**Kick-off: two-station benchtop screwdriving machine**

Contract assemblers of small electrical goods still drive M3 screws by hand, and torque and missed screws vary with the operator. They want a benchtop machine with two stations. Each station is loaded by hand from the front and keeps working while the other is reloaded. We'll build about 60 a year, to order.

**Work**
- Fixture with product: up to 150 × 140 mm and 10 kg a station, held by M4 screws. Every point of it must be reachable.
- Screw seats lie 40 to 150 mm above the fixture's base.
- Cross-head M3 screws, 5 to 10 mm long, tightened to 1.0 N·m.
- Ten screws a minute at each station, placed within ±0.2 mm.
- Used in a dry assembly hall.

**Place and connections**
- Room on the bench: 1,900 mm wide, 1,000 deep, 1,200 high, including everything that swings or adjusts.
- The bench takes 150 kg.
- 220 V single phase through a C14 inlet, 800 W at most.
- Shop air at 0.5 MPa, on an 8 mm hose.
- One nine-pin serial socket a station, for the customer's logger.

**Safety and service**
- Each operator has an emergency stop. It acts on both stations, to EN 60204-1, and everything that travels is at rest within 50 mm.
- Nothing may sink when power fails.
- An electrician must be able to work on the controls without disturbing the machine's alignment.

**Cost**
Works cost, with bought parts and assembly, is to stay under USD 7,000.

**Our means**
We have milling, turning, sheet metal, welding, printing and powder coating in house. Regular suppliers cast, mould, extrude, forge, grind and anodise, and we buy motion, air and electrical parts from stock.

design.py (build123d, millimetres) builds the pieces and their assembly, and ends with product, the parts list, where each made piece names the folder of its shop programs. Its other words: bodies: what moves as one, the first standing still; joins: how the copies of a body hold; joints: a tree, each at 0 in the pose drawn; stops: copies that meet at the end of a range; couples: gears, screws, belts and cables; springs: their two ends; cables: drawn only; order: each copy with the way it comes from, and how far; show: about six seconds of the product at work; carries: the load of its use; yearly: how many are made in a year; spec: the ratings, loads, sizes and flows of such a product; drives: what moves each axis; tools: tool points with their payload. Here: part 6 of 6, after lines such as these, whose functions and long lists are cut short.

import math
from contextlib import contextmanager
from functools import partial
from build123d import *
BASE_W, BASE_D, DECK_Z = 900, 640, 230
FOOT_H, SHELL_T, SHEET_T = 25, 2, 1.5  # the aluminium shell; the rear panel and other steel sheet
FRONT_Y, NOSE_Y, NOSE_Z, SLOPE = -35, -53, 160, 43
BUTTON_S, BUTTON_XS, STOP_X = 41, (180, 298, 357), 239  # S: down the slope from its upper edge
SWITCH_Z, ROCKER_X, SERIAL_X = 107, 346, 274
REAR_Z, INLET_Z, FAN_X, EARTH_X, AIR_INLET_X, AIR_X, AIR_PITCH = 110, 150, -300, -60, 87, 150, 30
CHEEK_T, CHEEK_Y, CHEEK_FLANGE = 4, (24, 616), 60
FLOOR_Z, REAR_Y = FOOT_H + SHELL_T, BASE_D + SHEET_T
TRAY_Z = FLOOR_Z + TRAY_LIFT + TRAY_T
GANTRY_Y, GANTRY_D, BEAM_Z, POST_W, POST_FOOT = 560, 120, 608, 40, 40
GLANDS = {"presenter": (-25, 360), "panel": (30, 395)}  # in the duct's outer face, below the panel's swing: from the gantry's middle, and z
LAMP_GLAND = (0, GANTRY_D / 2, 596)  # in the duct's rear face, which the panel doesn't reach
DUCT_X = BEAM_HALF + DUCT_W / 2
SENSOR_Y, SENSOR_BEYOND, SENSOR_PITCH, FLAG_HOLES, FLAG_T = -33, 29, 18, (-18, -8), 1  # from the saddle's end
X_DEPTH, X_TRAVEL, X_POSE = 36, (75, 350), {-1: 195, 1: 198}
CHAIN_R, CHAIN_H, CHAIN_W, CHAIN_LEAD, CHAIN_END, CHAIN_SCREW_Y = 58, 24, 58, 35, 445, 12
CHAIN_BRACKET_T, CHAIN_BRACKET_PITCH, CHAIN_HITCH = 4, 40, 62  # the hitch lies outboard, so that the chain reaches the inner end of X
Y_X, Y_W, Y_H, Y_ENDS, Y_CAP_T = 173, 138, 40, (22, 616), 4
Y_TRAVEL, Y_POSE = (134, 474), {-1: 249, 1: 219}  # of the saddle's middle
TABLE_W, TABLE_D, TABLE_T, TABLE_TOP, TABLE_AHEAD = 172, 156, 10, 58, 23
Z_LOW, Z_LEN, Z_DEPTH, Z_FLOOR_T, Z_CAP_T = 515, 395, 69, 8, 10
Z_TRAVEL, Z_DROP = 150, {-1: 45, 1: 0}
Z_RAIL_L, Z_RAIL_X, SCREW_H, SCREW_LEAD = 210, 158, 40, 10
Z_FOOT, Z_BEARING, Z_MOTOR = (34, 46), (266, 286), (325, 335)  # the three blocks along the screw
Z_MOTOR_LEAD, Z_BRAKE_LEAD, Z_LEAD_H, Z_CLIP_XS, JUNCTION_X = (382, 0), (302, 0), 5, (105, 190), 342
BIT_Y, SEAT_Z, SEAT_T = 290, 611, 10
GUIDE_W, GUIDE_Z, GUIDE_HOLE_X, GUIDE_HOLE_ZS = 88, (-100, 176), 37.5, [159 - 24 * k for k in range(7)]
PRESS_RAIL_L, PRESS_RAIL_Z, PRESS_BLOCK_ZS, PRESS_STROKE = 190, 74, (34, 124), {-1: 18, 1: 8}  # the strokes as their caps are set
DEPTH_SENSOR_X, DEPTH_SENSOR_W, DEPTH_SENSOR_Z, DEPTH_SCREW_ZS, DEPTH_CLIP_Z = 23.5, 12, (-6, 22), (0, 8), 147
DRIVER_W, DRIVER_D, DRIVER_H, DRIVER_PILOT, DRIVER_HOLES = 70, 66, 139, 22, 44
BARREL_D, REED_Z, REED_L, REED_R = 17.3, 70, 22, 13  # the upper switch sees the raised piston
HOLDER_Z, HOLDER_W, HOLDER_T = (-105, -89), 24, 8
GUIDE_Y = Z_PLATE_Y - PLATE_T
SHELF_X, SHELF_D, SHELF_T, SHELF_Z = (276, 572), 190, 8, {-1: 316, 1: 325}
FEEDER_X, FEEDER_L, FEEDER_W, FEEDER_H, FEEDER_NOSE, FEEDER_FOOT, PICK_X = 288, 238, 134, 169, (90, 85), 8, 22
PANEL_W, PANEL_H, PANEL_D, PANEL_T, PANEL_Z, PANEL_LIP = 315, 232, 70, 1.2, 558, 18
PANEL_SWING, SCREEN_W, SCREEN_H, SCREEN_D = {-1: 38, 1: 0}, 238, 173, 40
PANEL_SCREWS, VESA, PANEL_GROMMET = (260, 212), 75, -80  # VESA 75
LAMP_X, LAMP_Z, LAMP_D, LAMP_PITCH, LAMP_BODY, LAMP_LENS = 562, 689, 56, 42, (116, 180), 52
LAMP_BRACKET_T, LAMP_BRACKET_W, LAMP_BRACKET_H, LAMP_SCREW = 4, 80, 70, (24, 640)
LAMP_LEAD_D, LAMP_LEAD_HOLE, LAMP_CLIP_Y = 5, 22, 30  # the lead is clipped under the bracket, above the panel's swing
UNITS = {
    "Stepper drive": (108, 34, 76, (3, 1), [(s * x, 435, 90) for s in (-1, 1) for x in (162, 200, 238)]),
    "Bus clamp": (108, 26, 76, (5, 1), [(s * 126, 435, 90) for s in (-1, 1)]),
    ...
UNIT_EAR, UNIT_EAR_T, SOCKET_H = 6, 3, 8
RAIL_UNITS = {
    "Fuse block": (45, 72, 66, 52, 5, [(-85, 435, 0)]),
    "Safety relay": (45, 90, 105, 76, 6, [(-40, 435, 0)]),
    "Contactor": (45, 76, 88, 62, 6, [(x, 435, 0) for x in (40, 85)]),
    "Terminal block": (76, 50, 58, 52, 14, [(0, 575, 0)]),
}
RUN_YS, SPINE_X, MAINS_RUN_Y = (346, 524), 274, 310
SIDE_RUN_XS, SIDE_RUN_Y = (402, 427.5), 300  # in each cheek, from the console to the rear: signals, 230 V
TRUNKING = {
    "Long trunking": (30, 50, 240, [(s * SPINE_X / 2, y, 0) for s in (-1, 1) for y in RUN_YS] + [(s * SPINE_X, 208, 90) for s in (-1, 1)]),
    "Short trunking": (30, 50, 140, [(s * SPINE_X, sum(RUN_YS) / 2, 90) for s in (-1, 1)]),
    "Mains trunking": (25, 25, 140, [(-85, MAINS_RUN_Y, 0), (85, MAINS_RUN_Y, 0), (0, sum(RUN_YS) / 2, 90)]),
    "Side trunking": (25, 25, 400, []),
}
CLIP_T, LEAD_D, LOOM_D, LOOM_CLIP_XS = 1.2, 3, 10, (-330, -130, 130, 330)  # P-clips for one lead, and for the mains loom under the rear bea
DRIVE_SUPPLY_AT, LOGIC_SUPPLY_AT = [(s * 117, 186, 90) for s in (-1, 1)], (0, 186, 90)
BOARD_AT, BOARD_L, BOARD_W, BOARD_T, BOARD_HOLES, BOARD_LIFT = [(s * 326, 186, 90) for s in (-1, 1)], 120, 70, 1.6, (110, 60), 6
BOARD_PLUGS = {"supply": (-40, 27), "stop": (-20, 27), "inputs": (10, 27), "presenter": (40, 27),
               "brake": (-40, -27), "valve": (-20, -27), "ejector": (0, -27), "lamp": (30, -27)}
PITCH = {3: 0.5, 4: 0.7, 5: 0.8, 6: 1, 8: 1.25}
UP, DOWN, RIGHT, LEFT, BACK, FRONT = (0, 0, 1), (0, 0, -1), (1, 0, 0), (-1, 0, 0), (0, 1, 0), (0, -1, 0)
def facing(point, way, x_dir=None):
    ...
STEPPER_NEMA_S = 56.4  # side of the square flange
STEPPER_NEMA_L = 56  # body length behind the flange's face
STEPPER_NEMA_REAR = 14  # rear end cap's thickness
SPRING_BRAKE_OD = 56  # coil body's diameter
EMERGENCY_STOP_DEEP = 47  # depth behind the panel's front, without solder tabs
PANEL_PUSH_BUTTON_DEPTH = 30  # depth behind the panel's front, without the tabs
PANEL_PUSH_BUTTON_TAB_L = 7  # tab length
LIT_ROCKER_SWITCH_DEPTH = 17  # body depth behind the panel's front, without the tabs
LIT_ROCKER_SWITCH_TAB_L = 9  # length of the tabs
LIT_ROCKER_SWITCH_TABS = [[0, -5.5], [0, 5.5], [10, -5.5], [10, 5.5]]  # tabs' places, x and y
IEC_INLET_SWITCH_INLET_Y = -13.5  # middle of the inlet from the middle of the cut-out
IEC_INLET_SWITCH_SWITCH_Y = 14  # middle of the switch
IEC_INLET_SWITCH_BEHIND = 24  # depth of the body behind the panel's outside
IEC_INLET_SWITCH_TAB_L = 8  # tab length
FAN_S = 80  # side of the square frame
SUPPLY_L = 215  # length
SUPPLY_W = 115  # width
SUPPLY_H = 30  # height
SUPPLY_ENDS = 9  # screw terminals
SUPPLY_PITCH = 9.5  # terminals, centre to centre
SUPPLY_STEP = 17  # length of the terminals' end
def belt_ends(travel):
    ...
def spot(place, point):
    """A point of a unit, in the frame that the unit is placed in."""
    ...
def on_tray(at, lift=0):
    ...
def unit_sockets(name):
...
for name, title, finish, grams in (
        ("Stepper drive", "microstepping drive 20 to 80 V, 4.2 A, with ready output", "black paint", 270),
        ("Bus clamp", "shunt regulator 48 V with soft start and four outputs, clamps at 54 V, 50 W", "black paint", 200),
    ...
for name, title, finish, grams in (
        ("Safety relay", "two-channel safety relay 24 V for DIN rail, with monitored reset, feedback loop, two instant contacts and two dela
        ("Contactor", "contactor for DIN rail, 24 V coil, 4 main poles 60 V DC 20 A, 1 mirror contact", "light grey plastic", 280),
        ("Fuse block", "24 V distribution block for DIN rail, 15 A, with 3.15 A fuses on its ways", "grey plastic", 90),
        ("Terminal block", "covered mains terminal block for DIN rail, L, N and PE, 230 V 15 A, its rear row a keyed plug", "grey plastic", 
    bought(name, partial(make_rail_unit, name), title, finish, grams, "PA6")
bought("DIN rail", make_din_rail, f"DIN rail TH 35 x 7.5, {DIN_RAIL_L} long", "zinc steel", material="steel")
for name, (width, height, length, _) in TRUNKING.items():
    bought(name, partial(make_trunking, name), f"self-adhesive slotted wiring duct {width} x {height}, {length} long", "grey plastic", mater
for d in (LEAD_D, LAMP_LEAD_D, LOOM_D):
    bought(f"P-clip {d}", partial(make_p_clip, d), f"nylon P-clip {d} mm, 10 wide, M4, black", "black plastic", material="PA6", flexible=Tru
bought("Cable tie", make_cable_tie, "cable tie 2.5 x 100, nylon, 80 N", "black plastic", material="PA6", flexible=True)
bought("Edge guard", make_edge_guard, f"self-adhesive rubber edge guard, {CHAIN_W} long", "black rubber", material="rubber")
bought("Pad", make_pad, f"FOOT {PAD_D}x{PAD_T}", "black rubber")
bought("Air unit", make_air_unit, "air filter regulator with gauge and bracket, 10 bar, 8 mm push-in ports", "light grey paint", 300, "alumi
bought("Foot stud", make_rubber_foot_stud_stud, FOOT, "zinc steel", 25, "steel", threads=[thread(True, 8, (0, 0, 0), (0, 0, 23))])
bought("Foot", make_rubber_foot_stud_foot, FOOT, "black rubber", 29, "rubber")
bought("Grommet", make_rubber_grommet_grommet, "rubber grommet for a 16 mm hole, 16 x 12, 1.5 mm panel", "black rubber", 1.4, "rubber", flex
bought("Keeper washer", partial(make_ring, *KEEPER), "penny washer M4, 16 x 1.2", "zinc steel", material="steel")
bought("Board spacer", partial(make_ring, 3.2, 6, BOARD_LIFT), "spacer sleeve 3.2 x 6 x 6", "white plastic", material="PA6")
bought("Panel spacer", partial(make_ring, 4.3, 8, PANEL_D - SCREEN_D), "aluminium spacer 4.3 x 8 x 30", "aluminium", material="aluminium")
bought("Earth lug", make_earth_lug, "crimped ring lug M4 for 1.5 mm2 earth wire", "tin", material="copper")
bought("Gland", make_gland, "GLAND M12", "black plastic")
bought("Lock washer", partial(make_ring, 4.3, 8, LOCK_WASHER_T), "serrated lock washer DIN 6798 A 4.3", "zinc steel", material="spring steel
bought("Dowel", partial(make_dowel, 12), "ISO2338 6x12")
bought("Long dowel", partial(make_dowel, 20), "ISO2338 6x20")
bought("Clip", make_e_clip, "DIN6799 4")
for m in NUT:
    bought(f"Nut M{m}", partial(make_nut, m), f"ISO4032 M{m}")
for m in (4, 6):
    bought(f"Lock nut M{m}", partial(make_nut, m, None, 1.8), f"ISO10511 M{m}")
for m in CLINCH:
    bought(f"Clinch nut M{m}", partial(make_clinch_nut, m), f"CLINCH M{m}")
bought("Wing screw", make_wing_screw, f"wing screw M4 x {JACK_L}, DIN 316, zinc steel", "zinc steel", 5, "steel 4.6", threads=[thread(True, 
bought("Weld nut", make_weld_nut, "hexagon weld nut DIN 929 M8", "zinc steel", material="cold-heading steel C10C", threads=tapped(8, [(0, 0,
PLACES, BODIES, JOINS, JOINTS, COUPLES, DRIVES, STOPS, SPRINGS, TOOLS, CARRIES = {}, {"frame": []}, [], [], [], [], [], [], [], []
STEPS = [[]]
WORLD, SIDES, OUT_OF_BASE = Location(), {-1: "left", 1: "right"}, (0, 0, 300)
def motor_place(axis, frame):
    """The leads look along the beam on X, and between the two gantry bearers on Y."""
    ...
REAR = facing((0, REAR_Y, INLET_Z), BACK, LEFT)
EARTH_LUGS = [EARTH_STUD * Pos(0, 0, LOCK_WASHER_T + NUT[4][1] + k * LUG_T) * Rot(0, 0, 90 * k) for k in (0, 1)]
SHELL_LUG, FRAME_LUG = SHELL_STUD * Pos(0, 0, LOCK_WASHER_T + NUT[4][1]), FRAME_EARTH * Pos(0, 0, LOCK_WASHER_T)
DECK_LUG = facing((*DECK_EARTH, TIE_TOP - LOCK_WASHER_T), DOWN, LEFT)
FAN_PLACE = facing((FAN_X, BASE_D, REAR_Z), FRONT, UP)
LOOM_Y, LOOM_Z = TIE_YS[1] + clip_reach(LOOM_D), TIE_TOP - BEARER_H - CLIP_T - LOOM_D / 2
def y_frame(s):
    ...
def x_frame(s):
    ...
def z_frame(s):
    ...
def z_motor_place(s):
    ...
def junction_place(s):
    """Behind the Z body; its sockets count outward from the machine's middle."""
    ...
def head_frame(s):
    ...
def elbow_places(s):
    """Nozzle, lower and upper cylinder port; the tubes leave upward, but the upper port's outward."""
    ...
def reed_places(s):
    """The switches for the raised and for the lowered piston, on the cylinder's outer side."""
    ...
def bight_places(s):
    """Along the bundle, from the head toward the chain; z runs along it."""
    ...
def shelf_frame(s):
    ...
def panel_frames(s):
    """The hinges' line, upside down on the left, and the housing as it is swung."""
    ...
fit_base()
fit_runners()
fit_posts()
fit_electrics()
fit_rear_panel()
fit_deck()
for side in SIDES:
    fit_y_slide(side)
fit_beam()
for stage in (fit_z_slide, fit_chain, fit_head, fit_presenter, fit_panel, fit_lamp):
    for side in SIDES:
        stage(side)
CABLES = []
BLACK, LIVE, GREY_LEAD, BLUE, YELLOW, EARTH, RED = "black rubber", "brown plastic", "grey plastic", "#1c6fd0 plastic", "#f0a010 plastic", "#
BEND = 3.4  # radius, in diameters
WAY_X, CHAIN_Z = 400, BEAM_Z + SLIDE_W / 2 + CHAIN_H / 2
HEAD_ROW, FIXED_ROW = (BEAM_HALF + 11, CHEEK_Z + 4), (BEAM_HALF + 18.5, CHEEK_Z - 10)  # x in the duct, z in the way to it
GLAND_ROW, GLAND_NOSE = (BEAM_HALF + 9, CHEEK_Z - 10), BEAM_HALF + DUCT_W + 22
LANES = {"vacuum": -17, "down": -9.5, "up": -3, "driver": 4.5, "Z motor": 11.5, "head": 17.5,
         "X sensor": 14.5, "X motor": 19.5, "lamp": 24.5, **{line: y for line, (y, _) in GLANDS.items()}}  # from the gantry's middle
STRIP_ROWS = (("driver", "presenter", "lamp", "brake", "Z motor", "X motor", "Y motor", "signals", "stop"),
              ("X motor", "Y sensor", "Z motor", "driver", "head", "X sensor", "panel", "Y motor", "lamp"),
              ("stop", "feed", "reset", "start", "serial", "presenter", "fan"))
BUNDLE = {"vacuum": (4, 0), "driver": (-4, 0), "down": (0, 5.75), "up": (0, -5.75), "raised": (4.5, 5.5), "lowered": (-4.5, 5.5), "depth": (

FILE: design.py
# From each line's end to the bight: outward from the bit, y, z
LEAD_OFF = {"vacuum": {-1: [(-47, 264, 570), (-63, 262, 652), (-32, 266, 752), (56, 274, 810)], 1: [(-48, 280, 600), (-62, 276, 680), (-36, 270, 783), (40, 274, 846)]},
            "down": {-1: [], 1: [(15, 312, 898)]}, "up": {-1: [(98, 322, 790)], 1: [(-76, 310, 835), (-48, 302, 874), (10, 322, 888)]},
            "driver": {-1: [(25, 294, 822), (85, 312, 842)], 1: [(14, 292, 862), (55, 306, 882)]},
            "raised": {-1: [(96, 320, 826)], 1: [(-20, 318, 880), (50, 324, 888)]}, "lowered": {-1: [(94, 332, 816)], 1: [(-20, 334, 870), (50, 336, 880)]},
            "depth": {-1: [(20, 354, 800), (85, 344, 822)], 1: [(48, 350, 850)]}}


def routed(d, corners, body="frame"):
    """Straight runs from corner to corner, with a bend at each."""
    corners = [Vector(c) for c in corners]
    ways = [(b - a).normalized() for a, b in zip(corners, corners[1:])]
    points = [(body, corners[0], ways[0])]
    for corner, before, after in zip(corners[1:], ways, ways[1:]):
        r, half = BEND * d, math.radians(before.get_angle(after)) / 2
        if half > 0.03:
            crown = [(body, corner + (after - before).normalized() * (r / math.cos(half) - r), (after + before).normalized())] * (half > 0.4)
            run = max(r * math.tan(half), 1)
            points += [(body, corner - before * run, before), *crown, (body, corner + after * run, after)]
    return points + [(body, corners[-1], ways[-1])]


def hanging(start, between, end):
    """A free curve through (body, point) from the stretch before it to the stretch after it."""
    points = [start[-1][1], *[Vector(p) for _, p in between], end[0][1]]
    ways = [((b - a).normalized() + (c - b).normalized()).normalized() for a, b, c in zip(points, points[1:], points[2:])]
    return [*start, *zip([body for body, _ in between], points[1:], ways), *end]


def cable(d, finish, points):
    points = [p for p, before in zip(points, [None, *points]) if not before or (p[1] - before[1]).length > 1]
    CABLES.append({"d": d, "finish": finish, "through": [[body, [round(v, 2) for v in p], [round(v, 4) for v in way]] for body, p, way in points]})


def over(point, z):
    return (point[0], point[1], z)


def lane(d, z, pitch):
    """The next wire's place in a trunking: aside from its middle, and the height."""
    n = len(CABLES)
    return (n % 3 - 1) * (11 - d), z + pitch * (n // 3 % 5)


def trunked(d, finish, ends, corners, z):
    """From one socket to another, down into the trunking and along its corners in plan, at the height z."""
    room, path = 2 * BEND * d + 1, [Vector(c) for c in corners]
    for socket, k, on in ((ends[0], 0, 1), (ends[1], -1, -2)):  # each end drops in where both its bends have room
        way = (path[on] - path[k]).normalized()
        places = [path[k] + way * shift for shift in sorted(range(-90, 90, 3), key=abs)]
        path[k] = next(p for p in places if (p - Vector(socket[:2])).length > room and (path[on] - p).dot(way) > room)
    drops = [[socket, over(socket, top), (p.X, p.Y, top)] for socket, p in zip(ends, (path[0], path[-1])) for top in [max(socket[2] + room / 2 + 4, z + room, TRAY_Z + 64)]]
    cable(d, finish, routed(d, drops[0] + [(p.X, p.Y, z) for p in path] + drops[1][::-1]))


def wire(d, start, end, finish=GREY_LEAD):
    """Below 60 V, on the electrical plate."""
    offset, z = lane(d, TRAY_Z + 29, 3.5)
    spine, runs = SPINE_X + offset, [y + offset for y in RUN_YS]

    def beside(x, y, _):
        at_spine = abs(x) > SPINE_X or y < LOGIC_SUPPLY_AT[1] + SUPPLY_L / 2 - SUPPLY_STEP
        return (math.copysign(spine, x), min(y, RUN_YS[1] - 40)) if at_spine else (math.copysign(min(abs(x), spine - 1), x), min(runs, key=lambda run: abs(run - y)))
    a, b = beside(*start), beside(*end)
    turns = [p for p in (a, b) if abs(p[0]) == spine]
    if len(turns) == 2:
        corners = [] if a[0] == b[0] else [(a[0], runs[0]), (b[0], runs[0])]
    elif turns:
        corners = [(turns[0][0], (a if turns[0] is b else b)[1])]
    else:
        corners = [(math.copysign(spine, a[0] + b[0]), y) for y in (a[1], b[1]) if a[1] != b[1]]
    trunked(d, finish, (start, end), [a, *corners, b], z)


def mains_wire(start, end, finish):
    """From the terminal block to a supply."""
    offset, z = lane(3, TRAY_Z + 5, 3.5)
    trunked(3, finish, (start, end), [(offset, RUN_YS[1] - 34), (offset, MAINS_RUN_Y + abs(offset)), (end[0], MAINS_RUN_Y + abs(offset))], z)


def link(d, start, end, finish=GREY_LEAD, lift=0):
    """A short arch between neighbours."""
    z = max(start[2], end[2]) + BEND * d + 4 + lift
    cable(d, finish, routed(d, [start, over(start, z), over(end, z), end]))


def sockets(name, k=0):
    return [spot(on_tray(UNITS[name][4][k]), p) for p in unit_sockets(name)]


def poles(name, k=0):
    """The front row and the rear row of a unit on DIN rail."""
    *_, count, places = RAIL_UNITS[name]
    points = [spot(on_tray(places[k]), (x, y, z - 2)) for x, y, z in rail_terminals(name)]
    return points[:count], points[count:]


def strip(s):
    """The plate's and the frame's sockets of a plug strip, by their lines."""
    count, points = len(STRIP_ROWS[0]), sockets("Plug strip", (s + 1) // 2)
    front, middle, rear = (dict(zip(row, points[k * count:(k + 1) * count][::-s])) for k, row in enumerate(STRIP_ROWS))
    return front, middle | rear


def terminals(at):
    """L, N, earth, three minus and three plus."""
    side = 3 - SUPPLY_W / 2
    return [spot(on_tray(at), ((SUPPLY_L - SUPPLY_STEP) / 2, side + (k + 0.5) * SUPPLY_PITCH, SUPPLY_H - 10.5)) for k in range(SUPPLY_ENDS)]


def to_duct(d, s, line, socket, row):
    """Corners from a socket through the side wall to the foot of the duct."""
    y, z = GANTRY_Y + LANES[line], 140 + 4 * (len(CABLES) % 5)
    rise = [over(socket, z), (s * 345, y, z)] if abs(socket[0]) < SPINE_X else [over(socket, socket[2] + BEND * d + 10)]
    return [socket, *rise, (s * WAY_X, y, row[1]), (s * row[0], y, row[1])]


def to_carriage(d, s, line, socket):
    """Up the duct, over its edge guard and through the chain to its moving end."""
    y, centre, carriage = GANTRY_Y + LANES[line], X_POSE[s] - CHAIN_LEAD, f"{SIDES[s]} X"
    fixed = routed(d, to_duct(d, s, line, socket, HEAD_ROW) + [(s * HEAD_ROW[0], y, CHAIN_Z + 32), (s * (CHAIN_END - 5), y, CHAIN_Z), (s * 345, y, CHAIN_Z)])
    bend = [(carriage, Vector(s * (centre - CHAIN_R * math.sin(a)), y, CHAIN_Z + CHAIN_R * (1 - math.cos(a))), Vector(-s * math.cos(a), 0, math.sin(a)))
            for a in (k * math.pi / 4 for k in range(5))]
    return fixed + bend

def motor_leads(place):
    return spot(place, (0, 1 - STEPPER_NEMA_S / 2, 0.6 * STEPPER_NEMA_REAR - STEPPER_NEMA_L))


def wire_head(s, plugs, valve, vacuum):
    carriage, slide, hx, top = f"{SIDES[s]} X", f"{SIDES[s]} Z", s * X_POSE[s], CHAIN_Z + 2 * CHAIN_R
    body, head, junction = partial(spot, z_frame(s)), partial(spot, head_frame(s)), [spot(junction_place(s), p) for p in unit_sockets("Head junction")]
    for line, d, socket in (("head", 6, junction[0]), ("Z motor", 5, junction[1])):
        y, turn = GANTRY_Y + LANES[line], hx + s * (CHAIN_HITCH + 50)
        cable(d, BLACK, to_carriage(d, s, line, plugs[line]) + routed(d, [(hx + s * CHAIN_HITCH, y, top), (turn, y, top), (turn, y, socket[2]), (socket[0], y, socket[2]), socket], carriage))
    x, side = Z_FOOT[0] - 14.4, -SPRING_BRAKE_OD / 2 - 24
    floor = [(x, side + 12, SCREW_H), (x, side, SCREW_H), (x, side, 18), (x, side / 2, Z_LEAD_H), (x, 0, Z_LEAD_H), (Z_CLIP_XS[0] - 45, 0, Z_LEAD_H),
             *[(at, 0, CLIP_T + LEAD_D / 2) for at in (Z_CLIP_XS[0] - 20, Z_CLIP_XS[1] + 20)], (Z_CLIP_XS[1] + 45, 0, Z_LEAD_H), (*Z_BRAKE_LEAD, Z_LEAD_H), (*Z_BRAKE_LEAD, -Z_FLOOR_T)]
    cable(LEAD_D, BLACK, routed(LEAD_D, [body(p) for p in floor], carriage))
    cable(5, BLACK, routed(5, [motor_leads(z_motor_place(s)), body((*Z_MOTOR_LEAD, -Z_FLOOR_T))], carriage))
    cable(LEAD_D, BLACK, routed(LEAD_D, [body((Z_ENDS[1] + SENSOR_BEYOND, SENSOR_Y, z)) for z in (0, -Z_FLOOR_T)], carriage))

    def through_bight(d, finish, line, start, end):
        bight = [spot(place, (*BUNDLE[line], 0)) for place in bight_places(s)]
        lead = [(hx + s * x, y, z) for x, y, z in LEAD_OFF[line][s]]
        cable(d, finish, hanging(start, [(carriage, p) for p in bight[:1:-1]] + [(slide, p) for p in bight[1::-1] + lead[::-1]], end))
    nozzle, lower, upper = elbow_places(s)
    boot = head_frame(s) * facing((0, 0, DRIVER_H + DRIVER_PLUG), RIGHT, UP)
    for line, d, finish, socket, end, holder in (("vacuum", 8, YELLOW, vacuum, nozzle, "nozzle"), ("down", 6, BLACK, valve[0], upper, "Z"),
                                                 ("up", 6, BLUE, valve[1], lower, "Z"), ("driver", 8, BLACK, plugs["driver"], boot, "carrier")):
        height, reach = (0, 0) if end is boot else elbow_sizes(d)
        mouth = [(carriage, Vector(hx + s * (CHAIN_HITCH + 10), GANTRY_Y + LANES[line], top), Vector(s, 0, 0))]
        plug = routed(d, [spot(end, (reach + d, 0, height)), spot(end, (reach - 14 * bool(reach), 0, height))], f"{SIDES[s]} {holder}")
        through_bight(d, finish, line, to_carriage(d, s, line, socket) + mouth, plug)
    reeds = [[spot(place, (REED_R, 0, REED_L / 2 + run)) for run in (12, 0)] for place in reed_places(s)]
    clipped, sensor = GUIDE_Y - CLIP_T - LEAD_D / 2, GUIDE_Y - DEPTH_SENSOR_W / 2
    depth = [head((DEPTH_SENSOR_X, y, z)) for y, z in ((clipped, GUIDE_Z[1]), (clipped, DEPTH_CLIP_Z - 60), (sensor, DEPTH_SENSOR_Z[1] + 20), (sensor, DEPTH_SENSOR_Z[1]))]
    for k, (line, corners) in enumerate(zip(("raised", "lowered", "depth"), (*reeds, depth))):
        (x, y, z), out = junction[2 + k], 28 - 6 * k
        through_bight(LEAD_D, BLACK, line, routed(LEAD_D, [(x, y, z), (x, y + out, z), (hx + s * 70, y + out, z - 12)], carriage), routed(LEAD_D, corners, slide))


def wire_gantry(s, plugs):
    def rising(d, line, z, *onward, row=FIXED_ROW):
        return routed(d, to_duct(d, s, line, plugs[line], row) + [(s * row[0], GANTRY_Y + LANES[line], z), *onward])

    def through_gland(line, x, *onward):
        y, z = GLANDS[line]
        return rising(5, line, z, (s * x, GANTRY_Y + y, z), *onward, row=GLAND_ROW)
    leads, low = motor_leads(motor_place("X", x_frame(s))), BEAM_Z - 36
    cable(5, BLACK, rising(5, "X motor", low, (leads[0] - s * 33, GANTRY_Y + LANES["X motor"], low), (leads[0] - s * 33, *leads[1:]), leads))
    eye = spot(x_frame(s), (belt_ends(X_TRAVEL)[1] + SENSOR_BEYOND, SENSOR_Y, 0))
    cable(4, BLACK, rising(4, "X sensor", eye[2], (eye[0], GANTRY_Y + LANES["X sensor"], eye[2]), eye))
    behind, drop = GANTRY_Y + GANTRY_D / 2 + 42, LAMP_BRACKET_T + CLIP_T + LAMP_LEAD_D / 2
    to_foot = [(s * LAMP_X, y, z) for y, z in ((behind, LAMP_Z - drop), (GANTRY_Y + drop / 2, LAMP_Z - drop), (GANTRY_Y - drop / 2, LAMP_Z))]
    cable(LAMP_LEAD_D, BLACK, rising(LAMP_LEAD_D, "lamp", LAMP_GLAND[2], (s * DUCT_X, behind, LAMP_GLAND[2]), *to_foot, row=(DUCT_X, GLAND_ROW[1])))
    plug, out = spot(shelf_frame(s), (FEEDER_X + FEEDER_L + 14, 30, 40)), SHELF_X[1] + 8
    cable(5, BLACK, through_gland("presenter", out, (s * out, *plug[1:]), plug))
    back, name = partial(spot, panel_frames(s)[1] * Pos(PANEL_W / 2 + PANEL_GROMMET, 0)), f"{SIDES[s]} panel"
    start = through_gland("panel", GLAND_NOSE + 3)
    slack = [("frame", (s * x, GANTRY_Y + y, GLANDS["panel"][1] - sag)) for x, y, sag in ((568, 5, 12), (542, -45, 20))]
    pivot = [spot(panel_frames(s)[0], (0, 0, -s * (PANEL_H / 2 + under))) for under in (38, 26)]  # it rises on the hinges' line, so that the swing only twists it
    climb = [back(p) for p in ((-30, PANEL_D + 10, -s * (PANEL_H / 2 + 3)), (0, PANEL_D + 20, 0), (0, SCREEN_D + SOCKET_H, 0))]
    cable(5, BLACK, hanging(start, slack, routed(5, pivot + climb, name)))


def along_cheek(d, x, top):
    """Corners from behind the console through a side trunking, and up at its rear end."""
    (offset, z), half = lane(d + 1, FLOOR_Z + CHEEK_T + 5, 3.5), TRUNKING["Side trunking"][2] / 2
    return [(x + offset, y, height) for y, height in ((SIDE_RUN_Y - half - 40, 95), (SIDE_RUN_Y - half + 25, z), (SIDE_RUN_Y + half - 10, z), (SIDE_RUN_Y + half - 10, top))]


def along_bearer(s, k, terminal):
    """Corners of the k-th of five cores through the clips under the rear bearer, to the terminal block's plug."""
    y, z = LOOM_Y + 3.3 * math.cos(0.4 * math.pi * k), LOOM_Z + 3.3 * math.sin(0.4 * math.pi * k)
    return [(s * 372, y, z - 16), (s * (LOOM_CLIP_XS[-1] + 15), y, z), (s * 100, y, z), over(terminal, z - 20), terminal]


def wire_console(s, plugs, mains):
    tabs = FRONT_Y + LIT_ROCKER_SWITCH_DEPTH + LIT_ROCKER_SWITCH_TAB_L
    for k, ((x, z), finish, terminal) in enumerate(zip(LIT_ROCKER_SWITCH_TABS, (LIVE, BLUE) * 2, mains)):
        loom = along_bearer(s, k, terminal)
        side = along_cheek(3, s * SIDE_RUN_XS[1], loom[0][2])
        cable(3, finish, routed(3, [(s * ROCKER_X + x, y, SWITCH_Z + z) for y in (tabs, tabs + 20)] + side + [(side[-1][0], *loom[0][1:])] + loom))
    button = PANEL_PUSH_BUTTON_DEPTH + PANEL_PUSH_BUTTON_TAB_L
    starts = {job: [spot(CONSOLE, (s * x, -BUTTON_S, -depth)) for depth in (button, 100)] for x, job in zip(BUTTON_XS, ("start", "reset", "feed"))}
    starts["stop"] = [spot(CONSOLE, (s * STOP_X + 5, 14 - BUTTON_S, -depth)) for depth in (EMERGENCY_STOP_DEEP - 1, 100)]
    starts["serial"] = [(s * SERIAL_X, y, SWITCH_Z) for y in (FRONT_Y + SHELL_T + 10, 30)]
    for k, (line, start) in enumerate(starts.items()):
        d, finish, top = *((5, "yellow plastic") if line == "stop" else (4, GREY_LEAD)), 150 + 4 * k
        cable(d, finish, routed(d, start + along_cheek(d, s * SIDE_RUN_XS[0], top) + [over(plugs[line], top), plugs[line]]))


def wire_station(s, fused, relay, air):
    """fused: two ways of the fuse block; relay: its terminals for the controller and for the stop button; air: two ports of the manifold."""
    k, (wiring, plugs) = (s + 1) // 2, strip(s)
    control, supply = iter(sockets("Motion controller", k)), terminals(DRIVE_SUPPLY_AT[k])
    drives = {axis: sockets("Stepper drive", 3 * k + n) for n, axis in enumerate(("Y motor", "X motor", "Z motor"))} | {"driver": sockets("Driver controller", k)}
    clamp, valve, ejector = (sockets(name, k) for name in ("Bus clamp", "Press valve", "Ejector"))
    board = {name: spot(on_tray(BOARD_AT[k], BOARD_LIFT), (*p, BOARD_T)) for name, p in BOARD_PLUGS.items()}
    first, second = poles("Contactor", 0)[0], poles("Contactor", 1)[0]
    wire(3, supply[6], first[k], RED)
    wire(3, second[k], spot(Pos(*clamp[0]), (-3, 0, 0)), RED)
    wire(3, supply[3], spot(Pos(*clamp[0]), (3, 0, 0)), BLACK)
    wire(3, second[2 + k], board["stop"], RED)
    for outlet, (line, (power, steps, motor)) in zip(clamp[1:], drives.items()):
        link(4, outlet, power, RED, 8 * (line == "driver"))
        wire(4, next(control), steps)
        wire(8 if line == "driver" else 5, motor, wiring[line], BLACK)
    for d, end, finish in ((4, fused[0], RED), (4, relay[0], "yellow plastic"), (6, wiring["signals"], GREY_LEAD), (6, board["inputs"], GREY_LEAD),
                           (4, ejector[1], GREY_LEAD), (4, sockets("Pressure switch")[k], GREY_LEAD)):
        wire(d, next(control), end, finish)
    wire(5, fused[1], board["supply"], RED)
    wire(5, relay[1], wiring["stop"], "yellow plastic")
    for line, end in (("valve", valve[0]), ("ejector", ejector[0]), *[(line, wiring[line]) for line in ("brake", "lamp", "presenter")]):
        wire(4, board[line], end)
    for outlet, port in zip(air, (valve[1], ejector[2])):
        wire(6, outlet, port, BLUE)
    leads, plug = motor_leads(motor_place("Y", y_frame(s))), plugs["Y motor"]
    cable(5, BLACK, routed(5, [leads, (leads[0] - 22, *leads[1:]), (leads[0] - 22, leads[1], 135), over(plug, 135), plug]))
    eye, plug = spot(y_frame(s), (belt_ends(Y_TRAVEL)[1] + SENSOR_BEYOND, SENSOR_Y, 0)), plugs["Y sensor"]
    cable(4, BLACK, routed(4, [eye, over(eye, 130), over(plug, 130), plug]))
    wire_gantry(s, plugs)
    wire_head(s, plugs, valve[2:], ejector[3])


def wire_mains():
    """The terminal block's poles from the left: a rocker's four cores, two earths, L, N, two earths, the other rocker's four cores."""
    (front, rear), tabs = poles("Terminal block"), -IEC_INLET_SWITCH_BEHIND - IEC_INLET_SWITCH_TAB_L
    to_block, from_inlet, shell, frame, deck = [[spot(lug, (LUG_L + run, 0, 2)) for run in (0, 16)] for lug in (*EARTH_LUGS, SHELL_LUG, FRAME_LUG, DECK_LUG)]
    for k, finish, terminal in ((1, LIVE, rear[6]), (-1, BLUE, rear[7])):
        pin, switch = (7 * k, IEC_INLET_SWITCH_INLET_Y - 2), (4 * k, IEC_INLET_SWITCH_SWITCH_Y - 3.5)
        cable(3, finish, routed(3, [spot(REAR, (*p, tabs - run)) for p, run in ((pin, 0), (pin, 14), (switch, 14), (switch, 0))]))  # from the inlet and its fuse to its switch
        start, loop = [spot(REAR, (4 * k, IEC_INLET_SWITCH_SWITCH_Y + 3.5, tabs - run)) for run in (0, 85)]  # slack, so that the rear panel can be laid down
        cable(3, finish, routed(3, [start, loop, (terminal[0], loop[1], 140), over(terminal, 125), terminal]))
    earth = [spot(REAR, (0, IEC_INLET_SWITCH_INLET_Y + 2, tabs - run)) for run in (0, 24)]
    cable(3, EARTH, routed(3, [*earth, (EARTH_X, *earth[1][1:]), *from_inlet[::-1]]))
    cable(3, EARTH, routed(3, [*to_block, (to_block[1][0], 612, 160), (to_block[1][0], 560, 160), (rear[5][0], 560, 128), over(rear[5], 128), rear[5]]))
    cable(3, EARTH, routed(3, shell + along_bearer(-1, 4, rear[4])))
    cable(3, EARTH, routed(3, [*frame, (372, 578, LOOM_Z - 19)] + along_bearer(1, 4, rear[9])))
    cable(3, EARTH, routed(3, [*deck, (60, 570, 170), over(rear[8], 160), rear[8]]))
    for at, ways in zip((DRIVE_SUPPLY_AT[0], LOGIC_SUPPLY_AT, DRIVE_SUPPLY_AT[1]), ((2, 3, 4), (6, 7, 5), (12, 13, 9))):
        for way, terminal, finish in zip(ways, terminals(at), (LIVE, BLUE, EARTH)):
            mains_wire(front[way], terminal, finish)
    for s, cores in zip(SIDES, (rear[:4], rear[10:])):
        wire_console(s, strip(s)[1], cores)


def wire_interlocks(k, reset):
    """The controller's last two sockets take the Z drive's ready output and feed the safety relay's reset."""
    ready_in, reset_out = sockets("Motion controller", k)[-2:]
    _, signals, _ = sockets("Stepper drive", 3 * k + 2)
    wire(3, ready_in, spot(Pos(*signals), (0, 4, 0)))
    wire(3, reset_out, reset)


def wire_machine():
    wire_mains()
    logic, manifold = terminals(LOGIC_SUPPLY_AT), sockets("Air manifold")
    fuses, relay, first, second = poles("Fuse block"), poles("Safety relay"), poles("Contactor", 0), poles("Contactor", 1)
    wire(3, logic[3], fuses[0][0], BLACK)
    wire(3, logic[6], fuses[0][1], RED)
    link(4, fuses[0][2], relay[0][0], RED)
    for k, (a, b) in enumerate(zip(first[1], second[1])):  # 48 V left and right, 24 V left and right, mirror contacts, the coils' return
        link(3, a, b, RED if k < 4 else GREY_LEAD, 3 * k)
    for k in (0, 1):
        wire(3, fuses[0][3 + k], first[0][2 + k], RED)
    for terminal, end in zip(relay[0][1:5], (first[0][4], second[0][4], first[0][5], second[0][5])):
        wire(3, terminal, end)
    wire(3, fuses[1][2], first[1][5], BLACK)
    fan = strip(-1)[1]["fan"]
    cable(4, GREY_LEAD, routed(4, [*[spot(FAN_PLACE, (0, -FAN_S / 2 - run, 2)) for run in (12, 34)], (fan[0] - 45, 625, 165), (fan[0], 625, 165), over(fan, 125), fan]))
    cable(8, BLUE, routed(8, [(AIR_X - 30, REAR_Y + 32, REAR_Z), (AIR_INLET_X, REAR_Y + 32, REAR_Z), over(manifold[4], REAR_Z), manifold[4]]))
    wire(6, manifold[3], sockets("Pressure switch")[2], BLUE)
    wire_station(-1, fuses[1][:2], relay[1][:2], manifold[:2])
    wire_station(1, fuses[1][3:], relay[1][4:], (manifold[2], manifold[5]))
    for k, reset in enumerate(relay[1][2:4]):
        wire_interlocks(k, reset)


wire_machine()

# ================================================================ The work: each station fetches a screw and drives it
def both(**moves):
    return {f"{SIDES[s]} {joint_name}": move(s) for joint_name, move in moves.items() for s in SIDES}


def x_to(x):
    return lambda s: x - X_POSE[s]


def tip_to(height):
    """Z for the nozzle's tip at that height."""
    return lambda s: height(s) - (SEAT_Z - Z_DROP[s] + HOLDER_Z[0] + NOZZLE_TIP)


def y_to(y):
    return lambda s: y - Y_POSE[s]


WORK_H, SEATING = 45, 4  # the work's height in its jig; the screw's way from the nozzle to its seat
TOP, PICK, WORK = Z_DROP.get, tip_to(lambda s: SHELF_Z[s] + FEEDER_NOSE[1] + 1), tip_to(lambda s: DECK_Z + TABLE_TOP + WORK_H)
SHOW = [
    {"move": both(Z=TOP, Y=y_to(Y_TRAVEL[0])), "seconds": 0.5},
    {"move": both(X=x_to(FEEDER_X + PICK_X)), "seconds": 0.6},
    {"move": both(Z=PICK, spindle=lambda s: 360), "seconds": 0.5},
    {"move": both(Z=TOP), "seconds": 0.4},
    {"move": both(X=x_to(Y_X - 45), Y=y_to(BIT_Y + TABLE_AHEAD + 55)), "seconds": 0.9},
    {"move": both(Z=WORK), "seconds": 0.6},
    {"move": both(press=PRESS_STROKE.get, carrier=PRESS_STROKE.get), "seconds": 0.3},
    {"move": both(carrier=lambda s: PRESS_STROKE[s] - SEATING, nozzle=lambda s: SEATING, spindle=lambda s: 360 * (1 + SEATING / PITCH[3])), "seconds": 0.8, "steady": True},
    {"move": both(press=lambda s: 0, carrier=lambda s: 0, nozzle=lambda s: 0, Z=TOP), "seconds": 0.6},
    {"move": both(X=x_to(Y_X + 45), Y=y_to(Y_TRAVEL[1])), "seconds": 0.6},
    {"move": both(X=lambda s: 0, Y=lambda s: 0, Z=lambda s: 0), "seconds": 1.0},
]

def copies(piece):
    shape = SHAPES[piece]()
    return [place * shape for place in PLACES[piece]]


if __name__ == "__main__":
    assembly = Compound(children=[
        *copies("Base pan"),  # Base pan
        *copies("Rear panel"),  # Rear panel
        *copies("Console"),  # Console
        *copies("Side right"),  # Side right
        *copies("Side left"),  # Side left
        *copies("Frame cheek"),  # Frame cheek
        *copies("Bearer"),  # Bearer
        *copies("Gantry bearer"),  # Gantry bearer
        *copies("Deck"),  # Deck
        *copies("Electrical plate"),  # Electrical plate
        *copies("Runner"),  # Runner
        *copies("Interface board"),  # Interface board
        *copies("Legend plate"),  # Legend plate
        *copies("Post"),  # Post
        *copies("Duct right"),  # Duct right
        *copies("Duct left"),  # Duct left
        *copies("Beam"),  # Beam
        *copies("X cover"),  # X cover
        *copies("Z cover"),  # Z cover
        *copies("Y bed"),  # Y bed
        *copies("Y cover"),  # Y cover
        *copies("Z body"),  # Z body
        *copies("Beam end"),  # Beam end
        *copies("X saddle"),  # X saddle
        *copies("Y saddle"),  # Y saddle
        *copies("Z saddle"),  # Z saddle
        *copies("Belt jaw"),  # Belt jaw
        *copies("Belt backer"),  # Belt backer
        *copies("Y cap"),  # Y cap
        *copies("Table"),  # Table
        *copies("X plate"),  # X plate
        *copies("Z cap"),  # Z cap
        *copies("Z bearing block"),  # Z bearing block
        *copies("Z motor plate"),  # Z motor plate
        *copies("Nut block"),  # Nut block
        *copies("Z plate"),  # Z plate
        *copies("Guide plate"),  # Guide plate
        *copies("Cylinder arm"),  # Cylinder arm
        *copies("Carrier"),  # Carrier
        *copies("Driver seat"),  # Driver seat
        *copies("Nozzle holder"),  # Nozzle holder
        *copies("Shelf"),  # Shelf
        *copies("Shelf support"),  # Shelf support
        *copies("Fence"),  # Fence
        *copies("Stop block"),  # Stop block
        *copies("Stop bar"),  # Stop bar
        *copies("Jack block"),  # Jack block
        *copies("Draw block"),  # Draw block
        *copies("Panel stop"),  # Panel stop
        *copies("Motor hatch"),  # Motor hatch
        *copies("Idler slide"),  # Idler slide
        *copies("X idler slide"),  # X idler slide
        *copies("Idler pin"),  # Idler pin
        *copies("Home flag"),  # Home flag
        *copies("Chain bracket"),  # Chain bracket
        *copies("Z foot block"),  # Z foot block
        *copies("Bearing cap"),  # Bearing cap
        *copies("Coupling guard"),  # Coupling guard
        *copies("Push rod"),  # Push rod
        *copies("Spring post"),  # Spring post
        *copies("Press spring"),  # Press spring
        *copies("Float spring"),  # Float spring
        *copies("Nozzle"),  # Nozzle
        *copies("Panel housing"),  # Panel housing
        *copies("Hinge strip"),  # Hinge strip
        *copies("Panel back"),  # Panel back
        *copies("Lamp bracket"),  # Lamp bracket
        *copies("Motor caps"),  # Motor caps
        *copies("Motor stator"),  # Motor stator
        *copies("Motor shaft"),  # Motor shaft
        *copies("Motor leads"),  # Motor leads
        *copies("Pulley"),  # Pulley
        *copies("Pulley screws"),  # Pulley screws
        *copies("Idler"),  # Idler
        *copies("X belt"),  # X belt
        *copies("Y belt"),  # Y belt
        *copies("X rail"),  # X rail
        *copies("X block"),  # X block
        *copies("Y rail"),  # Y rail
        *copies("Y block"),  # Y block
        *copies("Z rail"),  # Z rail
        *copies("Z block"),  # Z block
        *copies("Press rail"),  # Press rail
        *copies("Press block"),  # Press block
        *copies("Float rail"),  # Float rail
        *copies("Float block"),  # Float block
        *copies("Idler bearing inner"),  # Idler bearing inner
        *copies("Idler bearing outer"),  # Idler bearing outer
        *copies("Foot bearing inner"),  # Foot bearing inner
        *copies("Foot bearing outer"),  # Foot bearing outer
        *copies("Thrust bearing inner"),  # Thrust bearing inner
        *copies("Thrust bearing outer"),  # Thrust bearing outer
        *copies("Ball screw"),  # Ball screw
        *copies("Ball nut"),  # Ball nut
        *copies("Lock nut"),  # Lock nut
        *copies("Coupling"),  # Coupling
        *copies("Key"),  # Key
        *copies("Brake body"),  # Brake body
        *copies("Brake plate"),  # Brake plate
        *copies("Brake rotor"),  # Brake rotor
        *copies("Brake leads"),  # Brake leads
        *copies("Home sensor"),  # Home sensor
        *copies("Buffer"),  # Buffer
        *copies("Bumper"),  # Bumper
        *copies("Panel buffer"),  # Panel buffer
        *copies("Depth sensor"),  # Depth sensor
        *copies("Reed switch"),  # Reed switch
        *copies("Switch band"),  # Switch band
        *copies("Cylinder"),  # Cylinder
        *copies("Cylinder rod"),  # Cylinder rod
        *copies("Stroke cap"),  # Stroke cap
        *copies("Nose nut"),  # Nose nut
        *copies("Coupling nut"),  # Coupling nut
        *copies("Washer M6"),  # Washer M6
        *copies("Elbow 6"),  # Elbow 6
        *copies("Elbow 8"),  # Elbow 8
        *copies("Driver case"),  # Driver case
        *copies("Driver ends"),  # Driver ends
        *copies("Driver socket"),  # Driver socket
        *copies("Driver spindle"),  # Driver spindle
        *copies("Bit"),  # Bit
        *copies("Nozzle seal"),  # Nozzle seal
        *copies("Chain run"),  # Chain run
        *copies("Chain loop"),  # Chain loop
        *copies("Gusset"),  # Gusset
        *copies("Presenter"),  # Presenter
        *copies("Presenter lid"),  # Presenter lid
        *copies("Presenter separator"),  # Presenter separator
        *copies("Presenter fittings"),  # Presenter fittings
        *copies("Touch panel"),  # Touch panel
        *copies("Display"),  # Display
        *copies("Lamp body"),  # Lamp body
        *copies("Green lens"),  # Green lens
        *copies("Amber lens"),  # Amber lens
        *copies("Red lens"),  # Red lens
        *copies("Left hinge fixed leaf"),  # Left hinge fixed leaf
        *copies("Left hinge moving leaf"),  # Left hinge moving leaf
        *copies("Left hinge pin"),  # Left hinge pin
        *copies("Right hinge fixed leaf"),  # Right hinge fixed leaf
        *copies("Right hinge moving leaf"),  # Right hinge moving leaf
        *copies("Right hinge pin"),  # Right hinge pin
        *copies("Stop body"),  # Stop body
        *copies("Stop head"),  # Stop head
        *copies("Stop nut"),  # Stop nut
        *copies("Stop contacts"),  # Stop contacts
        *copies("Button body"),  # Button body
        *copies("Button"),  # Button
        *copies("Button nut"),  # Button nut
        *copies("Rocker housing"),  # Rocker housing
        *copies("Rocker"),  # Rocker
        *copies("Inlet"),  # Inlet
        *copies("Inlet rocker"),  # Inlet rocker
        *copies("Fan frame"),  # Fan frame
        *copies("Fan rotor"),  # Fan rotor
        *copies("Fan leads"),  # Fan leads
        *copies("Serial socket"),  # Serial socket
        *copies("Jack post"),  # Jack post
        *copies("Drive supply"),  # Drive supply
        *copies("Logic supply"),  # Logic supply
        *copies("Stepper drive"),  # Stepper drive
        *copies("Bus clamp"),  # Bus clamp
        *copies("Driver controller"),  # Driver controller
        *copies("Motion controller"),  # Motion controller
        *copies("Plug strip"),  # Plug strip
        *copies("Head junction"),  # Head junction
        *copies("Press valve"),  # Press valve
        *copies("Ejector"),  # Ejector
        *copies("Pressure switch"),  # Pressure switch
        *copies("Air manifold"),  # Air manifold
        *copies("Safety relay"),  # Safety relay
        *copies("Contactor"),  # Contactor
        *copies("Fuse block"),  # Fuse block
        *copies("Terminal block"),  # Terminal block
        *copies("DIN rail"),  # DIN rail
        *copies("Long trunking"),  # Long trunking
        *copies("Short trunking"),  # Short trunking
        *copies("Mains trunking"),  # Mains trunking
        *copies("Side trunking"),  # Side trunking
        *copies("P-clip 3"),  # P-clip 3
        *copies("P-clip 5"),  # P-clip 5
        *copies("P-clip 10"),  # P-clip 10
        *copies("Cable tie"),  # Cable tie
        *copies("Edge guard"),  # Edge guard
        *copies("Pad"),  # Pad
        *copies("Air unit"),  # Air unit
        *copies("Foot stud"),  # Foot stud
        *copies("Foot"),  # Foot
        *copies("Grommet"),  # Grommet
        *copies("Keeper washer"),  # Keeper washer
        *copies("Board spacer"),  # Board spacer
        *copies("Panel spacer"),  # Panel spacer
        *copies("Earth lug"),  # Earth lug
        *copies("Gland"),  # Gland
        *copies("Lock washer"),  # Lock washer
        *copies("Dowel"),  # Dowel
        *copies("Long dowel"),  # Long dowel
        *copies("Clip"),  # Clip
        *copies("Nut M3"),  # Nut M3
        *copies("Nut M4"),  # Nut M4
        *copies("Nut M6"),  # Nut M6
        *copies("Lock nut M4"),  # Lock nut M4
        *copies("Lock nut M6"),  # Lock nut M6
        *copies("Clinch nut M3"),  # Clinch nut M3
        *copies("Clinch nut M4"),  # Clinch nut M4
        *copies("Clinch nut M6"),  # Clinch nut M6
        *copies("Wing screw"),  # Wing screw
        *copies("Weld nut"),  # Weld nut
        *copies("Button screw M4x12"),  # Button screw M4x12
        *copies("Button screw M4x6"),  # Button screw M4x6
        *copies("Button screw M3x6"),  # Button screw M3x6
        *copies("Cap screw M6x25"),  # Cap screw M6x25
        *copies("Cap screw M8x20"),  # Cap screw M8x20
        *copies("Cap screw M8x30"),  # Cap screw M8x30
        *copies("Button screw M4x10"),  # Button screw M4x10
        *copies("Button screw M4x8"),  # Button screw M4x8
        *copies("Button screw M3x12"),  # Button screw M3x12
        *copies("Countersunk screw M3x10"),  # Countersunk screw M3x10
        *copies("Countersunk screw M6x20"),  # Countersunk screw M6x20
        *copies("Cap screw M3x10"),  # Cap screw M3x10
        *copies("Cap screw M5x10"),  # Cap screw M5x10
        *copies("Set screw M4x16"),  # Set screw M4x16
        *copies("Button screw M3x16"),  # Button screw M3x16
        *copies("Cap screw M3x12"),  # Cap screw M3x12
        *copies("Cap screw M3x8"),  # Cap screw M3x8
        *copies("Cap screw M4x25"),  # Cap screw M4x25
        *copies("Cap screw M4x12"),  # Cap screw M4x12
        *copies("Cap screw M5x16"),  # Cap screw M5x16
        *copies("Cap screw M8x16"),  # Cap screw M8x16
        *copies("Cap screw M6x16"),  # Cap screw M6x16
        *copies("Cap screw M4x40"),  # Cap screw M4x40
        *copies("Cap screw M4x20"),  # Cap screw M4x20
        *copies("Button screw M3x5"),  # Button screw M3x5
        *copies("Cap screw M5x25"),  # Cap screw M5x25
        *copies("Cap screw M4x16"),  # Cap screw M4x16
        *copies("Cap screw M3x35"),  # Cap screw M3x35
        *copies("Cap screw M5x12"),  # Cap screw M5x12
        *copies("Cap screw M4x35"),  # Cap screw M4x35
        *copies("Set screw M4x6"),  # Set screw M4x6
        *copies("Button screw M3x20"),  # Button screw M3x20
        *copies("Countersunk screw M5x12"),  # Countersunk screw M5x12
        *copies("Button screw M4x40"),  # Button screw M4x40
        *copies("Countersunk screw M5x16"),  # Countersunk screw M5x16
    ])

product = {
    "name": "Dual-station automatic screwdriving machine",
    "yearly": 60,
    "pieces": PIECES,
    "bodies": BODIES,
    "joins": JOINS,
    "joints": JOINTS,
    "stops": STOPS,
    "couples": COUPLES,
    "springs": SPRINGS,
    "drives": DRIVES,
    "tools": TOOLS,
    "carries": CARRIES,
    "cables": CABLES,
    "order": STEPS[0],
    "show": SHOW,
    "spec": {"grams": 121000, "volts": 220, "watts": 800},
}
